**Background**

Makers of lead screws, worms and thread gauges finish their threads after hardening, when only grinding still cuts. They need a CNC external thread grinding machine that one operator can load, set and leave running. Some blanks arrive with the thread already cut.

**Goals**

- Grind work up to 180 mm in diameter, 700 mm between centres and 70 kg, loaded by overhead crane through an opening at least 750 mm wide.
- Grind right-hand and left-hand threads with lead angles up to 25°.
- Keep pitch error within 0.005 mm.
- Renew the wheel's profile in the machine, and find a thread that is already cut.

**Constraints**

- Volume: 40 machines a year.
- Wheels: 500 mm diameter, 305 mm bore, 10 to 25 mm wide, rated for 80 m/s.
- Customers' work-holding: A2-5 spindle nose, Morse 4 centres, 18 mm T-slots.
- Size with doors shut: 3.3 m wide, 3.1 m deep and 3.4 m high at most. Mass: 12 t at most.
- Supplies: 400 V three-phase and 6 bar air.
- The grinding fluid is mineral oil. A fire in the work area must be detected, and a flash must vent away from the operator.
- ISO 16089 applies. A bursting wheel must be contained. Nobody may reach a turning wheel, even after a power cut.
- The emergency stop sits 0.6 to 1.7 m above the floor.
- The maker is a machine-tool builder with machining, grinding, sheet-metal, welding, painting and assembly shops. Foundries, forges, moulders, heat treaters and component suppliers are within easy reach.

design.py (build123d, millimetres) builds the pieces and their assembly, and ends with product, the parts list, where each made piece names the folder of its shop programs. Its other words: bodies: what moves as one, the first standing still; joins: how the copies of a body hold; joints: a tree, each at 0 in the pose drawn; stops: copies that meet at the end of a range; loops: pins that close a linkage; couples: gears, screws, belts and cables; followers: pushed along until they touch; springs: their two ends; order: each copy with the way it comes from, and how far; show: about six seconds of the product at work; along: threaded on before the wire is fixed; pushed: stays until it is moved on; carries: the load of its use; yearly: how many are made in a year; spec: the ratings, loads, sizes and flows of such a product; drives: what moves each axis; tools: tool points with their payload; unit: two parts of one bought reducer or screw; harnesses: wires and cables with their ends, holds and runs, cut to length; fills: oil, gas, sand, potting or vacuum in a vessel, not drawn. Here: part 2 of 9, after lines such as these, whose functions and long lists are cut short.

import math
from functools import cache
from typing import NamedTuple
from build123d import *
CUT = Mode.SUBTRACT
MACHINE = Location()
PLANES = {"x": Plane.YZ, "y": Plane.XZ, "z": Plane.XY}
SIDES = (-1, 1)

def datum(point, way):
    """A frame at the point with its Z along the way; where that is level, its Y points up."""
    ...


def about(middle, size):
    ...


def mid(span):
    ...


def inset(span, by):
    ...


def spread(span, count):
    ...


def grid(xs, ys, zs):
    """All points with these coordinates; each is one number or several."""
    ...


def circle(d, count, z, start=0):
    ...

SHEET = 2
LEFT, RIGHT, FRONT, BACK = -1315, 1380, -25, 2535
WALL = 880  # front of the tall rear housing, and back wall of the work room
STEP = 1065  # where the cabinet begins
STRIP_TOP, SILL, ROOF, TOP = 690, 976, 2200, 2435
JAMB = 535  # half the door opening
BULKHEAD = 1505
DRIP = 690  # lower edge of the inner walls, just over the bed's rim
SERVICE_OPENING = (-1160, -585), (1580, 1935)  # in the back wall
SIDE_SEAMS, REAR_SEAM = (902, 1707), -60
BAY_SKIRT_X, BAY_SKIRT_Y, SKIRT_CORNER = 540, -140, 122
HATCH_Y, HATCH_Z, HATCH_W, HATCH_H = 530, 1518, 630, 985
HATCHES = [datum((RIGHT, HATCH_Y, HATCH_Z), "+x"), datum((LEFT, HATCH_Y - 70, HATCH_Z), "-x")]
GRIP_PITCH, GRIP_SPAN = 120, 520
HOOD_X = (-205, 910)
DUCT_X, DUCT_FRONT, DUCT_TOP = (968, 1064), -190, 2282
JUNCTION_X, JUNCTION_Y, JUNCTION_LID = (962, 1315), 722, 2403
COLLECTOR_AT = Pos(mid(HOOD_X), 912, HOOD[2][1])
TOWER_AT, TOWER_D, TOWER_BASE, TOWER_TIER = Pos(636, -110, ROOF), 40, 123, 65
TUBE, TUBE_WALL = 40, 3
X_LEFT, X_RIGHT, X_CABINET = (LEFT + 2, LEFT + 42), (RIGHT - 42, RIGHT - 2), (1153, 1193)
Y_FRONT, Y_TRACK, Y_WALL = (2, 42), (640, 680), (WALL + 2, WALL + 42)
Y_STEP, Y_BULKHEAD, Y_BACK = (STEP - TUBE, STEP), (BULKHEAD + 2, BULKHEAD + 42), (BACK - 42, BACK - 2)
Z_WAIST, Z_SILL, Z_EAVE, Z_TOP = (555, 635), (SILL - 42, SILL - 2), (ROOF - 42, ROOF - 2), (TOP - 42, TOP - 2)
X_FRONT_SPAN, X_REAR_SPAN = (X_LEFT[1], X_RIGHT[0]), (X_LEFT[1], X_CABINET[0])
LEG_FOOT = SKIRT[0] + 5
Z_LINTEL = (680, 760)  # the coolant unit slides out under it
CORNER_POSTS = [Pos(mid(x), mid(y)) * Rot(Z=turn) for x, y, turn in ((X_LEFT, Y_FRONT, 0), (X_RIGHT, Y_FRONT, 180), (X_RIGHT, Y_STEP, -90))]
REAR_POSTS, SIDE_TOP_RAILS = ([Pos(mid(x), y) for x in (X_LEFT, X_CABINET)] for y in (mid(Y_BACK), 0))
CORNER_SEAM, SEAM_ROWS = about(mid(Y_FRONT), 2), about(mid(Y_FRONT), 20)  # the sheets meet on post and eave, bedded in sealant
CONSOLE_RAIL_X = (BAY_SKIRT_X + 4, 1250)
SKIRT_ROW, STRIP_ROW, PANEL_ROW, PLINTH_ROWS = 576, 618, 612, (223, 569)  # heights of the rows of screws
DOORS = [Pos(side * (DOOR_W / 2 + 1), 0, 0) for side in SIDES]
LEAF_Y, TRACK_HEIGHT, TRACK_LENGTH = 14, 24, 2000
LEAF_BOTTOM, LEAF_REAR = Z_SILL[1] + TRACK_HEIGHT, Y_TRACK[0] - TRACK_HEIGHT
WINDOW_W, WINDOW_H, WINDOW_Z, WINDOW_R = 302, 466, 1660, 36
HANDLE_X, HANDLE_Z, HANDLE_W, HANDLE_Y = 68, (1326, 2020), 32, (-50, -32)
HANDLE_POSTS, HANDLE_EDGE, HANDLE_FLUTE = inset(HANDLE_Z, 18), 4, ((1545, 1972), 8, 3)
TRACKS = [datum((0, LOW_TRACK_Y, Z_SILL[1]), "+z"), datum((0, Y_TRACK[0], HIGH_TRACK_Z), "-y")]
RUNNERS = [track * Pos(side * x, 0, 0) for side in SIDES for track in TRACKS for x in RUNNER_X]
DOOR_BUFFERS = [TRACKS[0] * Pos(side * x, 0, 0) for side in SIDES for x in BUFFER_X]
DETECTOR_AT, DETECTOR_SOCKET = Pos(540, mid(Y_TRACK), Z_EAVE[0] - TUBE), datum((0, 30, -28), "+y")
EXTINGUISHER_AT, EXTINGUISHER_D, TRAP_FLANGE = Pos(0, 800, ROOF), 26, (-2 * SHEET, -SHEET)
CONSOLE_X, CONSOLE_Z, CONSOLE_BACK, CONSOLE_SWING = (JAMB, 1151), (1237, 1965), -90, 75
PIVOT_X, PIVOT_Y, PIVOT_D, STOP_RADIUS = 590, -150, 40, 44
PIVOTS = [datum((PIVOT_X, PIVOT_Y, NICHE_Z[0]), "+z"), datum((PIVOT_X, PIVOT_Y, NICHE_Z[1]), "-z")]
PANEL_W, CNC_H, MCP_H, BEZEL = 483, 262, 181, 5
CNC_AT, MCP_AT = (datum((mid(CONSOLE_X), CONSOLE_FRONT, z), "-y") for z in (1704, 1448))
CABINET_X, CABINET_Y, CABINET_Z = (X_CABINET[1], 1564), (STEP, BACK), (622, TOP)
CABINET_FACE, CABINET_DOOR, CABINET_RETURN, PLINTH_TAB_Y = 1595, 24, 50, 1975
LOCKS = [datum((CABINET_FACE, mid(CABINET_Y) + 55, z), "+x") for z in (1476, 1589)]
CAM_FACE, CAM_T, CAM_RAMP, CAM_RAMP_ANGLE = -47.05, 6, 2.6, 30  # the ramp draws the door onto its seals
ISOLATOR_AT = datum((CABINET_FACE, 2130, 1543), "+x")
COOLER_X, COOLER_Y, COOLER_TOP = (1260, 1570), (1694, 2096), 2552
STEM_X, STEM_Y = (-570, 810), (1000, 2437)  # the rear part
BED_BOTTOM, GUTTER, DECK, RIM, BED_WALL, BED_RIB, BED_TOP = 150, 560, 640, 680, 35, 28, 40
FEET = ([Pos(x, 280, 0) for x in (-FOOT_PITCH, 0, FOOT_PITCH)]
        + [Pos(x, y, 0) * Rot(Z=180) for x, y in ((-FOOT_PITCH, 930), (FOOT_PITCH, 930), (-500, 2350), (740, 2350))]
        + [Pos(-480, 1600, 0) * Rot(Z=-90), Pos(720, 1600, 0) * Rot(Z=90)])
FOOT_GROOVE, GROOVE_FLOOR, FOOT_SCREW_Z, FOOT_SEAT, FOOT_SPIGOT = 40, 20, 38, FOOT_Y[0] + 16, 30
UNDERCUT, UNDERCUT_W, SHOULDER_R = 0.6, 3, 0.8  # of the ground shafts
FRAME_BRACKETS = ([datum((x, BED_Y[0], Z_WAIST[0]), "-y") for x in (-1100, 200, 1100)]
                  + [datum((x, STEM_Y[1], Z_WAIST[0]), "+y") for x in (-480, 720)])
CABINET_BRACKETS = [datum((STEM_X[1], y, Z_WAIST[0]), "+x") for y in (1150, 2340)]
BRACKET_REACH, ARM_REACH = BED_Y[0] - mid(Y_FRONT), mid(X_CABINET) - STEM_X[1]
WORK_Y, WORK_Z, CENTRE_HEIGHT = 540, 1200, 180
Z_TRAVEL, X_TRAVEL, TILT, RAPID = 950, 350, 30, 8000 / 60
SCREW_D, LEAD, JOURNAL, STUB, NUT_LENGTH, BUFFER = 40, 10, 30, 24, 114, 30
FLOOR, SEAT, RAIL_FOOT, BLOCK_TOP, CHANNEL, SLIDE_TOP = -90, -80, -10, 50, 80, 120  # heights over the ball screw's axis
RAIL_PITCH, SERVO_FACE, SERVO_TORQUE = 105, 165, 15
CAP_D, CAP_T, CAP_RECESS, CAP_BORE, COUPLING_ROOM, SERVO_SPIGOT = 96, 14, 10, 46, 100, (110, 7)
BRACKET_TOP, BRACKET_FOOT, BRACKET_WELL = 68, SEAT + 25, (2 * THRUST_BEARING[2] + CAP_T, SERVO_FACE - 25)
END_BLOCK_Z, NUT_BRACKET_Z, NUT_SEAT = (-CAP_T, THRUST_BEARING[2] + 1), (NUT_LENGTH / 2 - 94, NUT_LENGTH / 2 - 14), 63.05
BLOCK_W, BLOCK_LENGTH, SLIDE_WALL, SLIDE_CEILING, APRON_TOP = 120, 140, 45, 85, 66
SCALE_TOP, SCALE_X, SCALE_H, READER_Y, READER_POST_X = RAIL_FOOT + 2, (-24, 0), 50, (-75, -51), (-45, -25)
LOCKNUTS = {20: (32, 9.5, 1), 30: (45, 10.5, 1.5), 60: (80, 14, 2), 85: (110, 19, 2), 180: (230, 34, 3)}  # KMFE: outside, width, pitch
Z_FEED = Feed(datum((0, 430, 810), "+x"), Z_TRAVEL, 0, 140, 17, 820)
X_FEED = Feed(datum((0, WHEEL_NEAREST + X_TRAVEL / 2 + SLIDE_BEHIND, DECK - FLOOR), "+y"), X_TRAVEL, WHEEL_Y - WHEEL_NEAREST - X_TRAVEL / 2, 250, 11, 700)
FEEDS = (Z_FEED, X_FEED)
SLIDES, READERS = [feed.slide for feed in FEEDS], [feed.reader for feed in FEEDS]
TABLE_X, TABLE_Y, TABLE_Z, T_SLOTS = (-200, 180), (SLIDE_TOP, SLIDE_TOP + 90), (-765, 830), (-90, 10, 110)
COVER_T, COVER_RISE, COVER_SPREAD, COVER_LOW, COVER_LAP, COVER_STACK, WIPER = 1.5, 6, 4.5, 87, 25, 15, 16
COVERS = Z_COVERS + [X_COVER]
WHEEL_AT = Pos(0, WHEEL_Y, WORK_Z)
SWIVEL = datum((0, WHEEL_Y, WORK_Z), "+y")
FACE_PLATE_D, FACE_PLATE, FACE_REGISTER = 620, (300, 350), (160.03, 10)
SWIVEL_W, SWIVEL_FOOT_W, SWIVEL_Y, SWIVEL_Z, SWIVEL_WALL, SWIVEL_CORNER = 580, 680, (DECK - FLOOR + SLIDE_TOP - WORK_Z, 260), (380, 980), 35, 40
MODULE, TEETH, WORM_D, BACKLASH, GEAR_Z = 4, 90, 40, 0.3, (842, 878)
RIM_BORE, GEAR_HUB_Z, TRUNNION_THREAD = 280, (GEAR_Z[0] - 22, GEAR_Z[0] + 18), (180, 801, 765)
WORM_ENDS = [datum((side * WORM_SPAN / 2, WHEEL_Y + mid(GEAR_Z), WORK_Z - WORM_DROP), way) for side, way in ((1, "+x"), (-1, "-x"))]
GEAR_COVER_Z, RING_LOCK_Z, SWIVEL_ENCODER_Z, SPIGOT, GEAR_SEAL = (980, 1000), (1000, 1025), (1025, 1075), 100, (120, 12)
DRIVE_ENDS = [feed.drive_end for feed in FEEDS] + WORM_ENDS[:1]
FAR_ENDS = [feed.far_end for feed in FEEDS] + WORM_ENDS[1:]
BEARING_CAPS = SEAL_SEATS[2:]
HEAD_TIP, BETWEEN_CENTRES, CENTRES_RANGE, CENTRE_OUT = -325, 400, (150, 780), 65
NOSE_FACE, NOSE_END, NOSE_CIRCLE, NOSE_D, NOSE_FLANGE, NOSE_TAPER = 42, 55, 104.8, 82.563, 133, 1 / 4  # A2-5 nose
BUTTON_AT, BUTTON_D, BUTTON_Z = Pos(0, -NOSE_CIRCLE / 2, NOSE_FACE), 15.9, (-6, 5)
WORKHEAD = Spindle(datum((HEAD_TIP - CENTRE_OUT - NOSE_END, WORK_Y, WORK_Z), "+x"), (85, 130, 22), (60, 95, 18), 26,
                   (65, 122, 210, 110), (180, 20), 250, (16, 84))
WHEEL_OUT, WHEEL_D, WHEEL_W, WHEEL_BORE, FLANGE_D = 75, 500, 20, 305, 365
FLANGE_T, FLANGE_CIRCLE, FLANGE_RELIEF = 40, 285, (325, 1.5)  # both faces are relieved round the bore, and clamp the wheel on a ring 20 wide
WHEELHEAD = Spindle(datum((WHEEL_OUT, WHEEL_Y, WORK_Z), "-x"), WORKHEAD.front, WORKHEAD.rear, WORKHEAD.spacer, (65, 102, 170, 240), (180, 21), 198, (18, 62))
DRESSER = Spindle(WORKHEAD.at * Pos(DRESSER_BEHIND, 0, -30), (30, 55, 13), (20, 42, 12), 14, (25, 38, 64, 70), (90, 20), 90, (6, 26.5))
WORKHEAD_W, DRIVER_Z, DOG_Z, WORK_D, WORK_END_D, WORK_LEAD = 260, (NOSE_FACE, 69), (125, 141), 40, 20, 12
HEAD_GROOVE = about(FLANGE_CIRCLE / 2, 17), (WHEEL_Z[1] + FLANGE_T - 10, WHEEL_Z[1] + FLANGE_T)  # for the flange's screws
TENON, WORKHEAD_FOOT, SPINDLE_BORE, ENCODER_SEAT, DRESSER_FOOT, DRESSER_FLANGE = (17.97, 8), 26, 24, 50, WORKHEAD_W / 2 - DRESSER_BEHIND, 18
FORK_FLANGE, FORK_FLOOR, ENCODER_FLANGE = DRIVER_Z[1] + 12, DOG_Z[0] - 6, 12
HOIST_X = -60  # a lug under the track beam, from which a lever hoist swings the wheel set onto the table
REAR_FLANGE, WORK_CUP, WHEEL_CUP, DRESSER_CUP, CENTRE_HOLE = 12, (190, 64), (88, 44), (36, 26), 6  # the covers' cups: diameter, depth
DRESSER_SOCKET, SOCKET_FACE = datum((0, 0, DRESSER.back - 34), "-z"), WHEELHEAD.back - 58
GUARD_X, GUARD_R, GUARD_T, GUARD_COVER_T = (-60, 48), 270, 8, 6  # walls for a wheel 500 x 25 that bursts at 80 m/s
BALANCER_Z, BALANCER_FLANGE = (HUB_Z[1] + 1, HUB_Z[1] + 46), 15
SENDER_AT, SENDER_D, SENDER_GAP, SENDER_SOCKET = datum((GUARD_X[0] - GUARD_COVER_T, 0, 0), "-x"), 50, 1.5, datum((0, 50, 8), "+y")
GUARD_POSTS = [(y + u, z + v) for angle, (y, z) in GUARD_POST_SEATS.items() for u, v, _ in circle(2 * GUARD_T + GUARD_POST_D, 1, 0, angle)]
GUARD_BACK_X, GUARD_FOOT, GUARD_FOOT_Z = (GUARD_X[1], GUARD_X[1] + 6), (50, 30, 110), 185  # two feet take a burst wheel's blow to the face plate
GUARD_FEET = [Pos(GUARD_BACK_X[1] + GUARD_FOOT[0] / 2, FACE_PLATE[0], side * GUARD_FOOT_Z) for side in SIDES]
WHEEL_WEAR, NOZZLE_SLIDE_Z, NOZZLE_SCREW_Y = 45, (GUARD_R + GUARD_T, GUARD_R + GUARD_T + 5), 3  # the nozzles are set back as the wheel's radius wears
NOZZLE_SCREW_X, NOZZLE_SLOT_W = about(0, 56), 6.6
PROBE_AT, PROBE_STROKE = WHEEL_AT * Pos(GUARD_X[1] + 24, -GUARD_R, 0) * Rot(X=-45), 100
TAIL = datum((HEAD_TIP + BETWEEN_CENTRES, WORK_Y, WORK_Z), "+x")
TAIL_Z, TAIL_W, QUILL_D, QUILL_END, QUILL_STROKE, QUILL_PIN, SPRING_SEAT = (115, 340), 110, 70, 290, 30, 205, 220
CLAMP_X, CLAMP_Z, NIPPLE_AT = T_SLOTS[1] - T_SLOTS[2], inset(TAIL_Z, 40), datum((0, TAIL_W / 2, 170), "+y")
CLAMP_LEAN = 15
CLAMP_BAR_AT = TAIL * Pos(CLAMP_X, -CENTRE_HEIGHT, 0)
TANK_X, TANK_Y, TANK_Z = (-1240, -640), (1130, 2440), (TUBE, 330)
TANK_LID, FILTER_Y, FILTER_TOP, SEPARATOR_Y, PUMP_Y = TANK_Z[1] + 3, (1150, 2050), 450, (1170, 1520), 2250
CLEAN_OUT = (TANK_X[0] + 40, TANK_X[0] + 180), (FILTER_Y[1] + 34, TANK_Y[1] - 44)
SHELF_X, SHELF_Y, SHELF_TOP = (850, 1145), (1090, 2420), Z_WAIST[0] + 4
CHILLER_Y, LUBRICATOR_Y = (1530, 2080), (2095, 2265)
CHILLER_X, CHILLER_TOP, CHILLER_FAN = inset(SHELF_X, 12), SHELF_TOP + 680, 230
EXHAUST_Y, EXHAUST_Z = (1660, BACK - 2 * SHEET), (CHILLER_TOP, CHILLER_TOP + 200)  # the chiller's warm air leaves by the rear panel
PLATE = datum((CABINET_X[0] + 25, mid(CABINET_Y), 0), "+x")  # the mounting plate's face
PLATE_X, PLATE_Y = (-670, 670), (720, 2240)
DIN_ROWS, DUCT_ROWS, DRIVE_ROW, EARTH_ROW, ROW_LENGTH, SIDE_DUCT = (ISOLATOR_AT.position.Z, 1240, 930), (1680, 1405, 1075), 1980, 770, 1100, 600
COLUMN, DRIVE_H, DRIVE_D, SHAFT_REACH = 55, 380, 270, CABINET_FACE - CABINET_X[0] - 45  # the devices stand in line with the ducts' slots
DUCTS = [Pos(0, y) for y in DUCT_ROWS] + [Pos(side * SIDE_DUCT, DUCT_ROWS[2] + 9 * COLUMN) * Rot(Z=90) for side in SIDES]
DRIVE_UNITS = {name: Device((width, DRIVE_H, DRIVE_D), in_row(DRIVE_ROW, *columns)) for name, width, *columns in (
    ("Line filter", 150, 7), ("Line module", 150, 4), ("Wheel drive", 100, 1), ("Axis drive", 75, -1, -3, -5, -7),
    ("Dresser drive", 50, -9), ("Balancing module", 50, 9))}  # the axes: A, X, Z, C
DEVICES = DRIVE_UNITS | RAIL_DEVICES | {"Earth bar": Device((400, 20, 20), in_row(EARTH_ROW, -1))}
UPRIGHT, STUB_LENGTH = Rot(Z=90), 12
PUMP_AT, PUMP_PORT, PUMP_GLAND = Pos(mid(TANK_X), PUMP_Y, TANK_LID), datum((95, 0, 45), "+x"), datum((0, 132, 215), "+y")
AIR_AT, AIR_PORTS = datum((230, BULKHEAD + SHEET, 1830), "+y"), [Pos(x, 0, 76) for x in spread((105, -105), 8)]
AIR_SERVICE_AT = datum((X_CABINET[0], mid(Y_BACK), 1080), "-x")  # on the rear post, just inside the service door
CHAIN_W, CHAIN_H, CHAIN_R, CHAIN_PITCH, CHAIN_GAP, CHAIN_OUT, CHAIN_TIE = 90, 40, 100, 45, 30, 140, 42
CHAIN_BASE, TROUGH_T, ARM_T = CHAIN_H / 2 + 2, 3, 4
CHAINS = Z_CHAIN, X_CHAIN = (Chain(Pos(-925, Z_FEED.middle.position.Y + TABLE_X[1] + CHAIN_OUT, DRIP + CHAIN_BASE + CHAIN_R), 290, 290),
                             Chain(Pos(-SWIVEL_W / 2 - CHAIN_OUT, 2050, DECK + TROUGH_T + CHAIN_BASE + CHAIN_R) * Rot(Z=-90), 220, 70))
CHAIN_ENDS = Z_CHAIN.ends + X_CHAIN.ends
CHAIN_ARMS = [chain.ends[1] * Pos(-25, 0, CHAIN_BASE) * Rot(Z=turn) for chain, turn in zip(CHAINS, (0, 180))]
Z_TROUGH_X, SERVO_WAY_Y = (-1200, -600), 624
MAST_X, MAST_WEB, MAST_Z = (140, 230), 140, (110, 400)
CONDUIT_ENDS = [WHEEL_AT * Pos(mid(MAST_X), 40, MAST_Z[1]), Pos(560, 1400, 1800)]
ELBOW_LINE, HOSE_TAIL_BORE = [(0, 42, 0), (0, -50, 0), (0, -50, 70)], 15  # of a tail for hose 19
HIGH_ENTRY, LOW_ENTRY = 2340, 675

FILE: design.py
ENTRIES = {  # bore, the sheet, and the place on its face
    "table wall": (21, "Left back wall", datum((-562, WALL, 735), "-y")),
    "servo wall": (15, "Right bay wall", datum((1280, WALL, 850), "-y")),
    "front wall": (15, "Right bay wall", datum((1220, WALL, 2100), "-y")),
    "bulkhead": (32, "Bulkhead", datum((CONDUIT_ENDS[1].position.X, BULKHEAD, 1660), "-y")),
    "table": (21, "Cabinet back", datum((CABINET_X[0], 1415, HIGH_ENTRY), "-x")),
    "wheel slide": (21, "Cabinet back", datum((CABINET_X[0], 1690, HIGH_ENTRY), "-x")),
    "wheelhead": (21, "Cabinet back", datum((CABINET_X[0], 1855, HIGH_ENTRY), "-x")),
    "fluid units": (21, "Cabinet back", datum((CABINET_X[0], 2130, LOW_ENTRY), "-x")),
    "air unit": (15, "Cabinet back", datum((CABINET_X[0], 1420, LOW_ENTRY), "-x")),
    "collector": (10, "Cabinet back", datum((CABINET_X[0], 1300, LOW_ENTRY), "-x")),
    "mains": (32, "Cabinet floor", datum((CABINET_X[0] + 59, mid(CABINET_Y) + 8 * COLUMN, CABINET_Z[0] + 3), "+z")),
    "roof": (10, "Rear roof", datum((mid(HOOD_X), 1590, TOP), "+z")),
    "servo side": (15, "Cabinet front side", datum((1280, STEP, 2275), "-y")),
    "front side": (15, "Cabinet front side", datum((1255, STEP, 2310), "-y")),
    "console side": (21, "Cabinet front side", datum((1230, STEP, 2350), "-y")),
}
MOUNT_LENGTH, MOUNT_W, MOUNT_H, MOUNT_T = 56, 24, 7.5, 1.5
WELDED_MOUNTS = {  # for cable ties, with X along the cable
    "Left front eave": [datum((x, Y_FRONT[0], mid(Z_EAVE)), "-y") for x in (-700, -1050)],
    "Left eave": [datum((X_LEFT[1], y, mid(Z_EAVE)), "+x") for y in (200, 500)],
    "Console box": [datum((CONSOLE_X[0] + SHEET, PIVOT_Y, 1620), "+x") * UPRIGHT],
    "Console roof": [datum((760, PIVOT_Y, ROOF - SHEET), "-z"), Pos(mid(DUCT_X), JUNCTION_Y + 40, ROOF) * UPRIGHT],
    "Cabinet floor": [Pos(x, y, CABINET_Z[0] + 3) * UPRIGHT for x, y in ((1280, 1230), (1320, 1480), (1360, 1650))],
    "Cabinet back": [datum((CABINET_X[0] + SHEET, y, z), "+x") for y, z in ((1300, 2285), (1560, 2385), (2250, 2300))],
    "Cabinet top": [datum((1443, 2150, TOP - 3), "-z") * UPRIGHT],
    "Bay roof": [Pos(mid(HOOD_X), 1420, TOP) * UPRIGHT],
    "Guard cover": [WHEEL_AT * SENDER_AT * Pos(-40, 220) * UPRIGHT],
}
SCREWED_MOUNTS = {
    "Bed": [Pos(1130, SERVO_WAY_Y, Z_FEED.middle.position.Z + FLOOR)] + [Pos(x, 1900, RIM) * UPRIGHT for x in inset(STEM_X, 12.5)],
    "Saddle": [Z_FEED.slide * datum((Z_FEED.width / 2, 90, z), "+x") * UPRIGHT for z in (-320, -20)],
    "Gear cover": [SWIVEL * Pos(x, -155, GEAR_COVER_Z[1]) for x in (220, -220)],
}
MOUNTS = WELDED_MOUNTS | SCREWED_MOUNTS
TIE_STRIP, TIE_SLOT, TIE_SLOTS = (860, 3, 18), (30, 7), spread(about(0, 810), 10)  # every third slot takes a tie
TIE_STRIPS = {  # welded on edge along the long runs, with X toward the switchgear
    "Right bay wall": [datum((1280, WALL + SHEET, 1550), "+y") * UPRIGHT],
    "Track beam": [datum((x, Y_TRACK[1], 2160), "+y") * Rot(Z=180) for x in about(0, 1080)],
    "Tank lintel": [datum((X_LEFT[1], 2055, mid(Z_LINTEL)), "+x")],
    "Rear waist rail": [datum((x, Y_BACK[0], mid(Z_WAIST)), "-y") for x in about(0, 1080)],
    "Cabinet front side": [datum((x, STEP + SHEET, 1500), "+y") * Rot(Z=-90) for x in (1280, 1320)],
}


# ---------------------------------------------------------------- Sizes: screws
CAP, BUTTON, DOWEL = "ISO4762", "ISO7380", "ISO2338"
PITCH = {3: 0.5, 4: 0.7, 5: 0.8, 6: 1, 8: 1.25, 10: 1.5, 12: 1.75, 16: 2}
CORE = {3: 2.5, 4: 3.3, 5: 4.2, 6: 5, 8: 6.8, 10: 8.5, 12: 10.2, 16: 14}
CLEARANCE = {3: 3.4, 4: 4.5, 5: 5.5, 6: 6.6, 8: 9, 10: 11, 12: 13.5, 16: 17.5}
COUNTERBORE = {3: 6.5, 4: 8, 5: 10, 6: 11, 8: 15, 10: 18, 12: 20, 16: 26}
CAP_HEAD = {3: (5.5, 2.5), 4: (7, 3), 5: (8.5, 4), 6: (10, 5), 8: (13, 6), 10: (16, 8), 12: (18, 10), 16: (24, 14)}  # across, key
BUTTON_HEAD = {4: (7.6, 2.5), 5: (9.5, 3), 6: (10.5, 4), 8: (14, 5)}


class Port(NamedTuple):
    """A thread for a fitting, plug or gland."""
    name: str
    d: float
    pitch: float
    core: float
    depth: int


PORTS = G1_8, G1_4, G1_2, G3_4, M16_FINE = (  # ISO 228 and EN 60423
    Port("G1/8", 9.728, 0.907, 8.8, 8), Port("G1/4", 13.157, 1.337, 11.8, 12), Port("G1/2", 20.955, 1.814, 19, 14),
    Port("G3/4", 26.441, 1.814, 24.5, 16), Port("M16 x 1.5", 16, 1.5, 14.5, 10))
FITTINGS = {  # thread, its length, spanner, length outside, passage
    "Oil fitting": (6, 6, 8, 14, 2.5), "Air fitting": (G1_8.d, 6, 12, 18, 4), "Water fitting": (G1_4.d, 9, 17, 34, 8),
    "Coolant fitting": (G3_4.d, 13, 32, 40, HOSE_TAIL_BORE),
}


class Screws(NamedTuple):
    """A set of like screws or dowels: the way their heads face, the points under the heads, and the datums that these are measured from."""
    kind: str
    d: int
    length: int
    way: str
    points: list
    datums: list = [MACHINE]

    @property
    def piece(self):
        return f"{'Cap' if self.kind == CAP else 'Button'} screw M{self.d}x{self.length}"

    def local(self):
        return [datum(p, self.way) for p in self.points]

    def placed(self):
        return [frame * place for frame in self.datums for place in self.local()]


def panel_screws(way, points):
    return Screws(BUTTON, 6, 12, way, points)


SCREWS = {
    "Foot screw": Screws(CAP, 12, 110, "-y", grid(0, FOOT_SEAT, FOOT_SCREW_Z), FEET),
    "Frame bracket screw": Screws(CAP, 12, 30, "+z", grid(about(0, 70), -80, 10), FRAME_BRACKETS),
    "Cabinet bracket screw": Screws(CAP, 12, 30, "+z", grid(about(0, 80), (-60, -200), 10), CABINET_BRACKETS),
    "Frame screw": Screws(CAP, 10, 35, "+y", grid(0, TUBE_WALL, BRACKET_REACH),
                          FRAME_BRACKETS + [b * Pos(0, 0, ARM_REACH - BRACKET_REACH) for b in CABINET_BRACKETS]),
    "Front skirt screw": panel_screws("-y", grid(spread((-1245, 480), 4), 0, SKIRT_ROW) + grid(-1299, 0, (218, 537))),
    "Console skirt screw": panel_screws("-y", grid(spread((591, 1183), 3), BAY_SKIRT_Y, SKIRT_ROW)),
    "Right skirt screw": panel_screws("+x", grid(RIGHT, spread((118, 984), 3), SKIRT_ROW)),
    "Plinth screw": panel_screws("-y", grid(RIGHT + 15, STEP, PLINTH_ROWS)),
    "Plinth side screw": panel_screws("+x", grid(CABINET_FACE, PLINTH_TAB_Y, CABINET_Z[0] - 24)),
    "Plinth rear screw": panel_screws("+y", grid(mid(X_CABINET), BACK, PLINTH_ROWS)),
    "Left skirt screw": panel_screws("-x", grid(LEFT, (100, 880, mid(Y_BACK)), SKIRT_ROW) + grid(LEFT, (mid(Y_FRONT), mid(Y_BACK)), 260)),
    "Rear skirt screw": panel_screws("+y", grid(spread((-1220, 1090), 3), BACK, SKIRT_ROW) + grid(mid(X_LEFT), BACK, PLINTH_ROWS[0])),
    "Strip screw": Screws(BUTTON, 4, 10, "-y", grid(spread((-1290, 510), 5), 0, STRIP_ROW)),
    "Apron screw": panel_screws("+z", grid(spread((-1200, 480), 3), 24, SILL)),
    "Front panel top screw": panel_screws("+z", grid((-1220, -720), SEAM_ROWS[0], ROOF)),
    "Front panel side screw": panel_screws("-x", grid(LEFT, SEAM_ROWS[0], (1050, 2120))),
    "Left panel screw": panel_screws("-x", grid(LEFT, (100, 820), PANEL_ROW) + grid(LEFT, 820, mid(Z_EAVE)) + grid(LEFT, SEAM_ROWS[1], (1350, 2120))),
    "Service panel screw": panel_screws("-x", grid(LEFT, (960, 1650, 1765, 2455), (mid(Z_LINTEL), mid(Z_TOP)))),
    "Rear panel screw": panel_screws("+y", grid((-1220, -140, 20, 1100), BACK, (PANEL_ROW, mid(Z_TOP)))),
    "Left roof screw": panel_screws("+z", grid((-1220, -720), SEAM_ROWS[1], ROOF) + grid(mid(X_LEFT), 820, ROOF)
                                    + grid(spread((-510, 450), 3), mid(Y_TRACK), ROOF)),
    "Console roof screw": panel_screws("+z", grid((720, 1250), (mid(Y_FRONT), mid(Y_TRACK)), ROOF) + grid(mid(X_RIGHT), 980, ROOF)),
    "Bay roof screw": panel_screws("+z", grid((mid(X_LEFT), mid(X_CABINET)), (980, 1460), TOP) + grid(-700, mid(Y_WALL), TOP)),
    "Rear roof screw": panel_screws("+z", grid((mid(X_LEFT), mid(X_CABINET)), (1600, 2440), TOP)),
    "Wall cover screw": Screws(BUTTON, 5, 10, "-y", grid(inset(SERVICE_OPENING[0], -20), WALL - SHEET, inset(SERVICE_OPENING[1], -20))),
    "Hatch screw": Screws(BUTTON, 6, 12, "+z", grid(about(0, HATCH_W - 36), about(0, HATCH_H - 36), -2), HATCHES),
    "Hatch grip screw": Screws(BUTTON, 6, 12, "-z", grid(about(0, GRIP_SPAN), about(0, GRIP_PITCH), -4), HATCHES),
    "Track screw": Screws(BUTTON, 5, 10, "+z", grid(spread(about(0, TRACK_LENGTH - 40), 5), 0, 3), TRACKS),
    "Door buffer screw": Screws(CAP, 5, 20, "+z", grid(0, 0, 14), DOOR_BUFFERS),
    "Runner screw": Screws(BUTTON, 8, 16, "+z", grid(0, 0, TRACK_HEIGHT + SHEET), RUNNERS),  # one, so that the runner lines up in its track
    "Door frame screw": Screws(BUTTON, 5, 10, "-y", grid((-250, 0, 250), LEAF_Y - 4, 2123) + grid((-250, 250), LEAF_Y - 4, (1667, 1262)), DOORS),
    "Window screw": Screws(BUTTON, 6, 12, "+y", grid(about(0, WINDOW_W + 70), LEAF_Y + 16, spread(about(WINDOW_Z, WINDOW_H), 3)), DOORS),
    "Handle screw": Screws(CAP, 6, 60, "+y", grid(about(0, 2 * HANDLE_X), LEAF_Y + SHEET, HANDLE_POSTS)),
    "Guard lock screw": Screws(CAP, 5, 45, "-z", grid(about(0, 90), mid(Y_TRACK), ROOF - 120), DOORS),
    "Lock key screw": Screws(BUTTON, 5, 10, "+y", grid(about(0, 40), LEAF_REAR, 2128), DOORS),
    "Pivot screw": Screws(BUTTON, 5, 10, "-z", circle(56, 3, -10), PIVOTS),
    "Console stop screw": Screws(CAP, 6, 16, "-z", circle(2 * STOP_RADIUS, 1, -4, -CONSOLE_SWING / 2), PIVOTS[:1]),
    "Console back screw": Screws(BUTTON, 5, 10, "+y", grid((700, 1100), CONSOLE_BACK, inset(CONSOLE_Z, 14))),
    "CNC panel screw": Screws(CAP, 4, 6, "-z", grid(about(0, PANEL_W - 18), about(0, CNC_H - 60), -SHEET), [CNC_AT]),
    "Machine panel screw": Screws(CAP, 4, 6, "-z", grid(about(0, PANEL_W - 18), about(0, MCP_H - 60), -SHEET), [MCP_AT]),
    "Tower screw": Screws(BUTTON, 4, 10, "+z", circle(44, 3, 4), [TOWER_AT]),
    "Collector screw": Screws(CAP, 8, 16, "-z", circle(200, 4, TRAP_FLANGE[0], 45), [COLLECTOR_AT]),
    "Junction lid screw": Screws(BUTTON, 4, 10, "+z", grid(JUNCTION_X[0] + 14, (760, 840), TOP - 1)),
    "Cabinet screw": panel_screws("+x", grid(CABINET_X[0] + SHEET, spread((1150, 2450), 3), mid(Z_TOP) - 6)
                                  + grid(CABINET_X[0] + SHEET, mid(Y_BACK) - 6, (700, 1550))),
    "Cabinet side screw": panel_screws("+y", grid(mid(X_RIGHT), STEP + SHEET, (700, 1400, 2100))),
    "Mullion foot screw": Screws(BUTTON, 5, 10, "+z", grid(CABINET_X[1] - 21, about(mid(CABINET_Y), 26), CABINET_Z[0] + 5)),
    "Mullion head screw": Screws(BUTTON, 5, 10, "-z", grid(CABINET_X[1] - 21, about(mid(CABINET_Y), 26), CABINET_Z[1] - 5)),
    "Cooler screw": Screws(CAP, 6, 16, "-z", grid((COOLER_X[0] + 30, COOLER_X[1] - 70), inset(COOLER_Y, 25), TOP - 3)),
    "Lock cam screw": Screws(CAP, 6, 16, "-z", grid(0, 0, CAM_FACE - CAM_T), LOCKS),
    "Isolator screw": Screws(BUTTON, 5, 10, "+z", grid(about(0, 126), about(0, 188), 0), [ISOLATOR_AT]),
    "Z rail screw": Screws(CAP, 12, 40, "+y", grid(0, 21, spread(about(0, RAIL_PITCH * (Z_FEED.rail_holes - 1)), Z_FEED.rail_holes)), Z_FEED.rails),
    "X rail screw": Screws(CAP, 12, 40, "+y", grid(0, 21, spread(about(0, RAIL_PITCH * (X_FEED.rail_holes - 1)), X_FEED.rail_holes)), X_FEED.rails),
    "Guide block screw": Screws(CAP, 12, 60, "+y", grid(about(0, 100), 102, about(0, 80)), Z_FEED.blocks + X_FEED.blocks),
    "Motor bracket screw": Screws(CAP, 10, 45, "+y", grid(about(0, 170), BRACKET_FOOT, (20, 145)), DRIVE_ENDS[:2]),
    "End block screw": Screws(CAP, 10, 45, "+y", grid(about(0, 150), BRACKET_FOOT, mid(END_BLOCK_Z)), FAR_ENDS[:2]),
    "Thrust cap screw": Screws(CAP, 6, 60, "+z", circle(80, 4, BRACKET_WELL[0], 45), DRIVE_ENDS[:2]),
    "Bearing cap screw": Screws(CAP, 6, 25, "+z", circle(80, 4, CAP_T, 45), BEARING_CAPS),
    "Servo screw": Screws(CAP, 8, 25, "+z", circle(145, 4, SERVO_FACE + 12, 45), DRIVE_ENDS),
    "Ball nut screw": Screws(CAP, 8, 35, "+z", [p for start in (-45, -15, 15, 45) for p in circle(78, 2, NUT_LENGTH / 2, start)], SLIDES),
    "Nut bracket screw": Screws(CAP, 12, 40, "+y", grid(about(0, 76), CHANNEL + 21, about(3, 44)), SLIDES),
    "Z scale screw": Screws(CAP, 6, 25, "-x", grid(-14, -12, about(0, Z_TRAVEL + 170)), [Z_FEED.scale]),
    "X scale screw": Screws(CAP, 6, 25, "-x", grid(-14, -12, about(0, X_TRAVEL + 170)), [X_FEED.scale]),
    "Reader post screw": Screws(CAP, 5, 45, "+y", grid(mid(READER_POST_X), BLOCK_TOP - SCALE_TOP + 30, about(0, 50)), READERS),
    "Reader screw": Screws(CAP, 6, 25, "-x", grid(READER_POST_X[0] + 7, mid(READER_Y), about(0, 50)), READERS),  # reached with the apron off
    "Distributor screw": Screws(CAP, 6, 25, "-y", grid(about(0, 74), -16, 0), [feed.distributor for feed in FEEDS]),
    "Z apron screw": Screws(BUTTON, 5, 10, "+z", grid(spread(about(0, Z_FEED.slide_length - 70), 3), APRON_TOP - 8, COVER_T), Z_FEED.aprons),
    "X apron screw": Screws(BUTTON, 5, 10, "+z", grid(spread(about(0, X_FEED.slide_length - 70), 3), APRON_TOP - 8, COVER_T), X_FEED.aprons),
    "Cover end screw": Screws(BUTTON, 6, 12, "+z", grid(about(0, 300), FLOOR + 62, COVER_T), [cover.end for cover in COVERS]),
    "Cover lap screw": Screws(BUTTON, 6, 12, "+y", grid(about(0, 280), COVER_LOW + 4 * COVER_RISE + COVER_T, -COVER_LAP / 2),
                              [cover.mouth for cover in COVERS]),
    "Table screw": Screws(CAP, 12, 60, "+y", grid((-160, 138), SLIDE_TOP + 40, spread(about(0, 620), 3)), SLIDES[:1]),
    "Tailstock stop screw": Screws(CAP, 8, 16, "+y", grid(mid(T_SLOTS[1:]), TABLE_Y[1], [HEAD_TIP + c + z for c, z in zip(CENTRES_RANGE, inset(TAIL_Z, -6.5))]),
                                   SLIDES[:1]),
    "Swivel housing screw": Screws(CAP, 16, 60, "+y", grid(about(0, SWIVEL_FOOT_W - 48), SWIVEL_Y[0] + 35, (400, 580, 760, 962)), [SWIVEL]),
    "Trunnion screw": Screws(CAP, 12, 30, "+z", circle(290, 8, FACE_PLATE[1] + 12, 22.5), [SWIVEL]),
    "Worm wheel screw": Screws(CAP, 10, 45, "-z", circle(306, 6, GEAR_HUB_Z[0]), [SWIVEL]),
    "Gear hub screw": Screws(CAP, 10, 35, "+z", circle(135, 6, GEAR_HUB_Z[1]), [SWIVEL]),
    "Gear cover screw": Screws(CAP, 8, 35, "+z", grid(about(0, SWIVEL_W - SWIVEL_WALL), (-290, -130, 40, 200), GEAR_COVER_Z[1])
                               + grid(0, -290, GEAR_COVER_Z[1]) + grid(about(0, 160), 243, GEAR_COVER_Z[1]), [SWIVEL]),
    "Ring lock screw": Screws(CAP, 8, 35, "+z", circle(236, 6, RING_LOCK_Z[1]), [SWIVEL]),
    "Swivel encoder screw": Screws(CAP, 5, 20, "+z", circle(188, 3, SWIVEL_ENCODER_Z[0] + 10, 60), [SWIVEL]),
    "Worm cover screw": Screws(CAP, 6, 16, "+z", circle(124, 3, SERVO_FACE + 6, 90), WORM_ENDS[1:]),
    "Workhead screw": Screws(CAP, 12, 40, "+y", grid((-150, -50), WORKHEAD_FOOT - 5 - CENTRE_HEIGHT, (-302, 36)), [WORKHEAD.at]),
    "Workhead cap screw": Screws(CAP, 8, 25, "+z", circle(156, 6, 11), [WORKHEAD.at]),
    "Workhead rear screw": Screws(CAP, 6, 60, "-z", circle(231, 6, WORKHEAD.back - REAR_FLANGE, 30), [WORKHEAD.at]),
    "Work encoder screw": Screws(CAP, 5, 20, "-z", circle(132, 4, WORKHEAD.back - ENCODER_FLANGE, 45), [WORKHEAD.at]),
    "Drive button screw": Screws(CAP, 6, 16, "+z", grid(0, 0, BUTTON_Z[1] - 6.5), [WORKHEAD.at * BUTTON_AT]),
    "Driver plate screw": Screws(CAP, 10, 35, "+z", circle(NOSE_CIRCLE, 3, DRIVER_Z[1] - 11, 90), [WORKHEAD.at]),
    "Driver fork screw": Screws(CAP, 8, 25, "+z", grid(about(0, 68), 39, FORK_FLANGE), [WORKHEAD.at]),
    "Driver set screw": Screws(CAP, 8, 25, "+x", grid(30, 54, mid(DOG_Z)), [WORKHEAD.at]),
    "Dog screw": Screws(CAP, 8, 16, "-y", grid(0, -WORK_END_D / 2 - 16, mid(DOG_Z)), [WORKHEAD.at]),
    "Dresser screw": Screws(CAP, 10, 35, "+x", grid(DRESSER_FOOT + DRESSER_FLANGE, about(0, 132), (-130, -40)), [DRESSER.at]),
    "Dresser cap screw": Screws(CAP, 5, 20, "+z", circle(75, 4, 11, 45), [DRESSER.at]),
    "Dresser rear screw": Screws(CAP, 5, 45, "-z", circle(76, 4, DRESSER.back - REAR_FLANGE, 45), [DRESSER.at]),
    "Sleeve screw": Screws(CAP, 10, 35, "+z", circle(225, 6, 0), [WHEELHEAD.at]),
    "Wheel cap screw": Screws(CAP, 8, 25, "+z", circle(156, 6, 12), [WHEELHEAD.at]),
    "Wheel rear screw": Screws(CAP, 6, 60, "-z", circle(185, 6, WHEELHEAD.back - REAR_FLANGE), [WHEELHEAD.at]),
    "Spindle socket screw": Screws(BUTTON, 4, 10, "-z", grid(about(0, 83), about(0, 32), SOCKET_FACE - 4), [WHEELHEAD.at]),
    "Wheel flange screw": Screws(CAP, 10, 35, "+z", circle(FLANGE_CIRCLE, 10, HEAD_GROOVE[1][0]), [WHEELHEAD.at]),  # crosswise, to 10 N m
    "Balancer screw": Screws(CAP, 6, 25, "+z", circle(116, 4, BALANCER_Z[0] + BALANCER_FLANGE), [WHEELHEAD.at]),
    "Sender screw": Screws(BUTTON, 5, 10, "+z", circle(65, 2, 5), [WHEEL_AT * SENDER_AT]),
    "Guard screw": Screws(BUTTON, 8, 16, "+z", circle(160, 4, WHEEL_OUT - GUARD_X[1], 45), [WHEELHEAD.at]),
    "Guard cover screw": Screws(CAP, 8, 16, "-x", [(GUARD_X[0] - GUARD_COVER_T, *post) for post in GUARD_POSTS], [WHEEL_AT]),
    "Guard foot screw": Screws(CAP, 16, 60, "-y", grid(0, -GUARD_FOOT[1], about(0, 60)), [WHEEL_AT * foot for foot in GUARD_FEET]),
    "Manifold screw": Screws(BUTTON, 6, 12, "+z", grid(NOZZLE_SCREW_X, NOZZLE_SCREW_Y, NOZZLE_SLIDE_Z[1]), [WHEEL_AT]),
    "Probe cylinder screw": Screws(CAP, 5, 45, "+x", [(18, 17, 240), (18, -17, 330)], [PROBE_AT]),
    "Tailstock clamp screw": Screws(CAP, 10, 45, "+y", grid(0, 30, CLAMP_Z), [CLAMP_BAR_AT * Pos(0, -12, 0) * Rot(Z=CLAMP_LEAN)]),
    "Tailstock cap screw": Screws(CAP, 6, 16, "+z", circle(88, 3, TAIL_Z[1] + 7, 30), [TAIL]),
    "Tank lid screw": Screws(BUTTON, 6, 12, "+z", grid(inset(TANK_X, 17), inset(TANK_Y, 60), TANK_LID)[::3]),
    "Clean-out screw": Screws(BUTTON, 6, 12, "+z", grid(mid(CLEAN_OUT[0]), inset(CLEAN_OUT[1], -14), TANK_LID + 3)),
    "Filter screw": Screws(BUTTON, 6, 12, "+z", grid(inset(TANK_X, 48), inset(FILTER_Y, 90), TANK_LID + 4)[::3]),
    "Separator screw": Screws(BUTTON, 6, 12, "+z", grid(inset(TANK_X, 75), inset(SEPARATOR_Y, 40), FILTER_TOP + 4)[::3]),
    "Pump screw": Screws(CAP, 6, 16, "+z", circle(180, 4, 12, 45), [PUMP_AT]),
    "Shelf screw": Screws(CAP, 8, 16, "+z", grid(inset(SHELF_X, 40), (1115, 2375), SHELF_TOP)[::3]),
    "Chiller screw": Screws(CAP, 8, 16, "+z", grid(inset(SHELF_X, 50), inset(CHILLER_Y, 12), SHELF_TOP + 4)[::3]),
    "Exhaust duct screw": Screws(BUTTON, 6, 12, "+z", grid(inset(CHILLER_X, 40), EXHAUST_Y[0] - 25, CHILLER_TOP + SHEET)),
    "Lubricator screw": Screws(BUTTON, 6, 12, "+z", grid(mid(SHELF_X), inset(LUBRICATOR_Y, 10), SHELF_TOP + 4)),
    "Air unit screw": Screws(BUTTON, 6, 12, "-z", grid(about(0, 220), 0, -SHEET), [AIR_AT]),
    "Air service screw": Screws(BUTTON, 6, 12, "+z", grid(0, about(0, 46), 3), [AIR_SERVICE_AT]),
    "Work lamp screw": Screws(BUTTON, 5, 10, "-z", grid((-1090, -610), mid(Y_TRACK), Z_EAVE[0] - TUBE - 5)),
    "Mounting plate screw": Screws(CAP, 8, 16, "+z", grid(inset(PLATE_X, 30), spread(inset(PLATE_Y, 30), 3), 0), [PLATE]),
    "DIN rail screw": Screws(BUTTON, 5, 10, "+z", grid(spread(about(0, ROW_LENGTH - 50), 3), 0, 1), [PLATE * Pos(0, y, 0) for y in DIN_ROWS]),

    "Wiring duct screw": Screws(BUTTON, 5, 10, "+z", grid(about(0, ROW_LENGTH - 200), 0, 2), [PLATE * duct for duct in DUCTS]),
    "Drive screw": Screws(BUTTON, 6, 12, "+z", grid(0, about(0, 410), 3), [place for unit in DRIVE_UNITS.values() for place in unit.places]),
    "Earth bar screw": Screws(CAP, 6, 25, "+z", grid(about(0, 382), 0, 20), DEVICES["Earth bar"].places),
    "Chain end screw": Screws(CAP, 6, 25, "-z", grid(-25, about(0, CHAIN_W + 20), CHAIN_BASE - 10), CHAIN_ENDS),
    "Chain arm screw": Screws(CAP, 6, 16, "+y", grid(about(0, 50), ARM_T - CHAIN_OUT, 26), CHAIN_ARMS),
    "Z trough screw": panel_screws("+y", grid(spread(inset(Z_TROUGH_X, 30), 3), WALL + SHEET, DRIP + 35)),
    "X trough screw": Screws(BUTTON, 6, 12, "+z", grid(-120, 0, -CHAIN_R - CHAIN_BASE), [X_CHAIN.at]),
    "Mast screw": Screws(CAP, 8, 16, "+z", grid(inset(MAST_X, 20), MAST_WEB + 35, MAST_Z[0] + 5), [WHEEL_AT]),
    "Conduit screw": Screws(BUTTON, 5, 10, "+z", grid(about(0, 74), 0, 5), CONDUIT_ENDS),
    **{f"{host} mount screw": Screws(BUTTON, 5, 10, "+z", grid(-18, 0, MOUNT_T), places) for host, places in SCREWED_MOUNTS.items()},
}
DOWEL_D, DOWEL_LENGTH = 10, 30
DOWELS = {name: Screws(DOWEL, DOWEL_D, DOWEL_LENGTH, *where) for name, where in {  # their points lie in the joint
    "Motor bracket dowel": ("+y", [(-85, SEAT, 50), (85, SEAT, 115)], DRIVE_ENDS[:2]),
    "Table dowel": ("+y", grid(-165, SLIDE_TOP, about(0, 420)), SLIDES[:1]),
    "Swivel housing dowel": ("+y", [(side * (SWIVEL_FOOT_W / 2 - 24), SWIVEL_Y[0], z) for side, z in zip(SIDES, (490, 670))], [SWIVEL]),
    "Trunnion dowel": ("+z", circle(290, 2, FACE_PLATE[1], 90), [SWIVEL]),
    "Gear hub dowel": ("+z", circle(135, 2, GEAR_Z[0], 90), [SWIVEL]),
    "Worm wheel dowel": ("+z", circle(306, 2, GEAR_Z[0], 22.5), [SWIVEL]),
    "Gear cover dowel": ("+z", grid(about(0, SWIVEL_W - SWIVEL_WALL), -45, GEAR_COVER_Z[0]), [SWIVEL]),
    "Dresser dowel": ("+x", grid(DRESSER_FOOT, about(0, 132), -85), [DRESSER.at]),
}.items()}


# ---------------------------------------------------------------- Features, each added to the part being built
def block(x, y, z, mode=Mode.ADD):
    with Locations((mid(x), mid(y), mid(z))):
        Box(abs(x[1] - x[0]), abs(y[1] - y[0]), abs(z[1] - z[0]), mode=mode)


def start_plane(axis, span):
    return PLANES[axis].offset(-max(span) if axis == "y" else min(span))


def push(sketch, axis, span, mode):
    extrude(sketch, amount=abs(span[1] - span[0]), dir=PLANES[axis].z_dir, mode=mode)


def prism(axis, span, outline, mode=Mode.ADD):
    """An outline in the two other coordinates, extruded along the axis; a third number rounds that corner."""
    with BuildSketch(start_plane(axis, span)) as shape:
        Polygon(*[corner[:2] for corner in outline], align=None)
        for u, v, radius in (corner for corner in outline if len(corner) == 3):
            fillet(shape.vertices().sort_by_distance((u, v, 0))[0], radius)
    push(shape.sketch, axis, span, mode)


def pad(axis, span, u, v, radius, mode=Mode.ADD):
    """A rectangle with round corners, extruded along the axis."""
    with BuildSketch(start_plane(axis, span)) as shape:
        with Locations((mid(u), mid(v))):
            RectangleRounded(abs(u[1] - u[0]), abs(v[1] - v[0]), radius)
    push(shape.sketch, axis, span, mode)


def rod(axis, span, d, centres=((0, 0),), mode=Mode.ADD):
    with BuildSketch(start_plane(axis, span)) as shape:
        with Locations(*[centre[:2] for centre in centres]):
            Circle(d / 2)
    push(shape.sketch, axis, span, mode)


def bore(axis, span, d, centres=((0, 0),)):
    rod(axis, span, d, centres, CUT)


def turned(start, *steps, mode=Mode.ADD):
    """Revolved about Z from start. A step is (diameter, to), a cone (first diameter, last diameter, to)."""
    outline, z = [(0, start)], start
    for *d, to in steps:
        outline += [(d[0] / 2, z), (d[-1] / 2, to)]
        z = to
    with BuildSketch(Plane.XZ) as shape:
        Polygon(*dict.fromkeys(outline + [(0, z)]), align=None)
    revolve(shape.sketch, Axis.Z, mode=mode)


def slot(axis, span, start, end, width, mode=CUT):
    """Round at both ends, between two centres."""
    run = Vector(end) - Vector(start)
    with BuildSketch(start_plane(axis, span)) as shape:
        with Locations(Vector(start) + run / 2):
            SlotCenterToCenter(run.length, width, rotation=math.degrees(math.atan2(run.Y, run.X)))
    push(shape.sketch, axis, span, mode)


def both_sides(half):
    """A whole outline from its right half."""
    return half + [(-u, *rest) for u, *rest in half[::-1]]


def round_edges(rims):
    """Each is (diameter, z) about Z, or (diameter, centre)."""
    rims = [(d, Vector(at if isinstance(at, tuple) else (0, 0, at))) for d, at in rims]
    return [e for e in edges().filter_by(GeomType.CIRCLE) if any(abs(2 * e.radius - d) + (e.arc_center - at).length < 0.005 for d, at in rims)]


def lead_in(size, *rims):
    chamfer(round_edges(rims), size)


def shoulder_radius(*corners):
    """Against cracks in a hardened shaft."""
    fillet(round_edges(corners), SHOULDER_R)


def undercut(d, depth, z):
    """A groove round a shaft, in which a thread or a grinding wheel runs out."""
    with BuildSketch(start_plane("z", z)) as shape:
        Circle(d / 2 + 0.2)
        Circle(d / 2 - depth, mode=CUT)
    push(shape.sketch, "z", z, CUT)


def face_groove(radii, z):
    with BuildSketch(start_plane("z", z)) as shape:
        Circle(radii[1])
        Circle(radii[0], mode=CUT)
    push(shape.sketch, "z", z, CUT)


def grinding_undercut(d, shoulder, way):
    """It lies on this side of the shoulder, and meets it in a radius."""
    undercut(d, UNDERCUT, sorted((shoulder, shoulder + way * UNDERCUT_W)))
    fillet(round_edges([(d - 2 * UNDERCUT, shoulder)]), UNDERCUT)


def thread_relief(d, start, end, pitch=None):
    pitch = pitch or LOCKNUTS[d][2]
    z = (end, end + math.copysign(2 * pitch, end - start))
    undercut(d, 0.75 * pitch, z)
    fillet(round_edges([(d - 1.5 * pitch, side) for side in z]), UNDERCUT)


def thread_ends(d, start, end, pitch=None):
    """The chamfer at which a shaft's thread starts, and the undercut in which it ends."""
    lead_in(0.65 * (pitch or LOCKNUTS[d][2]), (d, start))
    thread_relief(d, start, end, pitch)


def centre_holes(low, high):
    for z, way in ((low, 1), (high, -1)):
        turned(z, (CENTRE_HOLE, 0, z + way * CENTRE_HOLE / 2 / math.tan(math.radians(30))), mode=CUT)


@cache
def drill_hole(*steps):
    """A step is (diameter, depth); the last ends in the drill's point."""
    last, deepest = steps[-1]
    with BuildPart() as hole:
        turned(0, *[(d, -depth) for d, depth in steps], (last, 0, -deepest - 0.3 * last))
    return hole.part


def drill(places, *steps):
    """Holes from these places inward."""
    add(at_each(places, drill_hole(*steps)), mode=CUT)


def threaded(places, d, depth):
    drill(places, (d, depth), (CORE[d], depth + 2.5 * PITCH[d]))


def port(places, size, *passage):
    drill(places, (size.d, size.depth), (size.core, size.depth + math.ceil(3 * size.pitch)), *passage)


def folded(axis, span, line, t=SHEET, radius=None):
    """Sheet bent along a line of corners, with the metal on the line's left; the inside radius is one thickness unless given."""
    radius, points = radius or t, [Vector(p) for p in line]
    runs = [(b - a).normalized() for a, b in zip(points, points[1:])]
    near, far = [], []
    for point, before, after in zip(points, runs[:1] + runs, runs + runs[-1:]):
        across = Vector(0, 0, 1).cross(before + after) * (t / (1 + before.dot(after)))
        turn = before.cross(after).Z
        radii = [(), ()] if abs(turn) < 1e-9 else [(radius + t,), (radius,)][::1 if turn > 0 else -1]
        near.append((point.X, point.Y, *radii[0]))
        far.append((point.X + across.X, point.Y + across.Y, *radii[1]))
    prism(axis, span, near + far[::-1])


def flange(spans, edge, depth):
    """A square bend at an edge (such as "+x") of the sheet that fills the spans; depth is signed, and measured outside."""
    thin = min(spans, key=lambda a: spans[a][1] - spans[a][0])
    t, out = spans[thin][1] - spans[thin][0], 1 if edge[0] == "+" else -1
    along = next(a for a in "xyz" if a not in (thin, edge[1]))
    at, face = spans[edge[1]][out > 0], spans[thin][depth < 0]
    line = [(at - out * 3 * t, face), (at, face), (at, face + depth)]
    hand = 1 if out * depth > 0 else -1
    folded(along, spans[along], line[::hand] if edge[1] < thin else [p[::-1] for p in line[::-hand]], t)


def sheet(x, y, z, folds):
    """A flat sheet with flanges {edge: depth}, which stop short of each other at the corners."""
    spans = {"x": x, "y": y, "z": z}
    t = min(b - a for a, b in spans.values())
    flat = {a: (s[0] + 2 * t * ("-" + a in folds), s[1] - 2 * t * ("+" + a in folds)) for a, s in spans.items()}
    block(*flat.values())
    for edge, depth in folds.items():
        flange({**flat, edge[1]: spans[edge[1]]}, edge, depth)


def tube(x, y, z):
    """Hollow section along the longest span."""
    spans = {"x": x, "y": y, "z": z}
    axis = max(spans, key=lambda a: spans[a][1] - spans[a][0])
    length = spans.pop(axis)
    pad(axis, length, *spans.values(), TUBE_WALL + 1)
    pad(axis, length, *(inset(s, TUBE_WALL) for s in spans.values()), 1, CUT)


def pipe(points, d, wall, radius):
    with BuildLine() as path:
        FilletPolyline(*points, radius=radius)
    with BuildSketch(Plane(origin=points[0], z_dir=Vector(points[1]) - Vector(points[0]))) as ring:
        Circle(d / 2)
        Circle(d / 2 - wall, mode=CUT)
    sweep(ring.sketch, path.wire())


def screw_places(name, at):
    """Where a set of screws stands: from its own datum, or as seen from the datum "at" of another unit."""
    fixing = (SCREWS | DOWELS)[name]
    return fixing.local() if at is None else [at.inverse() * place for place in fixing.placed()]


def clear(*names, at=None, sink=0):
    """Clearance holes for these sets of screws, counterbored by sink."""
    for name in names:
        d, length = SCREWS[name].d, SCREWS[name].length
        with BuildPart(mode=Mode.PRIVATE) as hole:
            turned(-length, (CLEARANCE[d], 0), *[(COUNTERBORE[d], sink)] * bool(sink))
        with Locations(*screw_places(name, at)):
            add(hole.part, mode=CUT)


def tap(*names, at=None, blind=True):
    """Tapped holes at the major diameter, 1.5 pitches past the screws' tips, with the core drill beyond; bought units have just the thread."""
    for name in names:
        d, length = SCREWS[name].d, SCREWS[name].length
        if blind:
            threaded(screw_places(name, at), d, length + 1.5 * PITCH[d])
        else:
            with Locations(*screw_places(name, at)):
                Cylinder(d / 2, length + 0.5, align=(Align.CENTER, Align.CENTER, Align.MAX), mode=CUT)


def dowel_seats(name, depth=DOWEL_LENGTH / 2 + 2, at=None):
    """Reamed holes that these dowels are pressed into."""
    with Locations(*screw_places(name, at)):
        Cylinder((DOWEL_D - 0.02) / 2, depth, align=(Align.CENTER, Align.CENTER, Align.MAX), mode=CUT)


def dowel_holes(name, depth, at=None):
    """Reamed holes that slide over the dowels."""
    with Locations(*screw_places(name, at)):
        Cylinder((DOWEL_D + 0.02) / 2, depth, align=(Align.CENTER, Align.CENTER, Align.MIN), mode=CUT)


def frame_tube(x, y, z, copies=(MACHINE,)):
    """A length of the frame, tapped for each screw that ends inside it; like lengths share one drilling jig."""
    with BuildPart() as part:
        tube(x, y, z)
        for at in copies:
            for name, screws in SCREWS.items():
                tips = [(place * Pos(0, 0, -screws.length)).position for place in screw_places(name, at)]
                if any(all(s[0] < v < s[1] for v, s in zip(tip, (x, y, z))) for tip in tips):
                    tap(name, at=at, blind=False)
            clear("Frame screw", at=at, sink=2 * TUBE - TUBE_WALL)
    return part.part


def ring(outside, inside, length, edge=0):
    with BuildPart() as part:
        rod("z", (0, length), outside)
        bore("z", (0, length), inside)
        if edge:
            chamfer(part.edges().filter_by(GeomType.CIRCLE), edge)
    return part.part


def hexagon(z, across, mode=Mode.ADD):
    with BuildSketch(start_plane("z", z)) as shape:
        RegularPolygon(across / 2, 6, major_radius=False)
    push(shape.sketch, "z", z, mode)


def make_nut(d, across, height):
    with BuildPart() as part:  # ISO 4032
        hexagon((0, height), across)
        bore("z", (0, height), d)
    return part.part


def make_pin(d, length):
    with BuildPart() as part:
        rod("z", (0, length), d)
        lead_in(1, (d, 0), (d, length))
    return part.part


def make_fitting(d, thread, across, length, passage):
    """A straight fitting, with its thread below z = 0."""
    with BuildPart() as part:
        turned(-thread, (d, 0), (across - 1, length - 2), (across - 3, length))
        hexagon((0, across / 2), across)
        bore("z", (-thread, length), passage)
    return part.part


def stubs(places, d, passage):
    """Sockets, glands and hose nipples of a bought unit, with their mouths at these places."""
    for size, mode in ((d, Mode.ADD), (passage, CUT)):
        with Locations(*places):
            Cylinder(size / 2, STUB_LENGTH + 2 * (mode != CUT), align=(Align.CENTER, Align.CENTER, Align.MAX), mode=mode)


def entry_holes(host):
    for d, _, place in (entry for entry in ENTRIES.values() if entry[1] == host):
        with Locations(place):
            Cylinder(d / 2 + 4, 10, mode=CUT)


@cache
def make_screw(kind, d, length):
    with BuildPart() as part:
        if kind == CAP:
            (head, key), top = CAP_HEAD[d], d
            turned(-length, (d, 0), (head, 0.9 * d), (head, head - 0.2 * d, top))
        else:
            (head, key), top = BUTTON_HEAD[d], 0.55 * d
            turned(-length, (d, 0), (head, 0.1 * d), (head, 0.8 * head, 0.35 * d), (0.8 * head, 0.9 * d, top))
        with BuildSketch(Plane.XY.offset(top)):
            RegularPolygon(key / 2, 6, major_radius=False)
        extrude(amount=-0.4 * d, mode=CUT)
    return part.part


def screws(*size):
    """All copies of one size, in the order of their sets."""
    return [place * make_screw(*size) for s in SCREWS.values() if s[:3] == size for place in s.placed()]


def at_each(places, piece):
    return [place * piece for place in places]


# ---------------------------------------------------------------- Frame
def make_corner_post():
    return frame_tube(about(0, TUBE), about(0, TUBE), (LEG_FOOT, Z_EAVE[1]), CORNER_POSTS)


def make_rear_post():
    return frame_tube(about(0, TUBE), about(0, TUBE), (LEG_FOOT, Z_TOP[1]), REAR_POSTS)


def make_front_waist_rail():
    return frame_tube(X_FRONT_SPAN, Y_FRONT, Z_WAIST)


def make_left_waist_rail():
    return frame_tube(X_LEFT, (Y_FRONT[1], Y_WALL[1]), Z_WAIST)


def make_tank_lintel():
    return frame_tube(X_LEFT, (Y_WALL[1], Y_BACK[0]), Z_LINTEL)


def make_service_post():
    return frame_tube(X_LEFT, about(SIDE_SEAMS[1], TUBE), (Z_LINTEL[1], Z_TOP[0]))


def make_rear_waist_rail():
    return frame_tube(X_REAR_SPAN, Y_BACK, Z_WAIST)


def make_right_waist_rail():
    return frame_tube(X_RIGHT, (Y_FRONT[1], Y_STEP[0]), Z_WAIST)


def make_step_waist_rail():
    return frame_tube((X_CABINET[0], X_RIGHT[0]), Y_STEP, Z_WAIST)


def make_cabinet_waist_rail():
    return frame_tube(X_CABINET, (Y_STEP[1], Y_BACK[0]), Z_WAIST)


def make_console_rail():
    return frame_tube(CONSOLE_RAIL_X, (BAY_SKIRT_Y + SHEET, BAY_SKIRT_Y + SHEET + TUBE), Z_WAIST)


def make_sill_rail():
    return frame_tube(X_FRONT_SPAN, (Y_FRONT[0], Y_FRONT[1] + TUBE), Z_SILL)


def make_left_front_eave():
    return frame_tube((X_LEFT[1], -JAMB - 45), Y_FRONT, Z_EAVE)


def make_right_front_eave():
    return frame_tube((JAMB + 45, X_RIGHT[0]), Y_FRONT, Z_EAVE)


def make_left_eave():
    return frame_tube(X_LEFT, (Y_FRONT[1], Y_WALL[0]), Z_EAVE)


def make_right_eave():
    return frame_tube(X_RIGHT, (Y_FRONT[1], Y_STEP[0]), Z_EAVE)


def make_track_beam():
    with BuildPart() as part:
        add(frame_tube(X_FRONT_SPAN, Y_TRACK, (Z_EAVE[0] - TUBE, Z_EAVE[1])))
        drill([DETECTOR_AT * Rot(X=180)], (8, 2 * TUBE_WALL))
    return part.part


def make_hoist_lug():
    with BuildPart() as part:
        y, top = about(mid(Y_TRACK), 10), Z_EAVE[0] - TUBE
        prism("y", y, [(HOIST_X + x, *rest) for x, *rest in both_sides([(40, top), (30, top - 80, 25)])])
        bore("y", y, 30, [(HOIST_X, top - 48)])
    return part.part


def make_wall_beam():
    return frame_tube(X_FRONT_SPAN, Y_WALL, Z_EAVE)
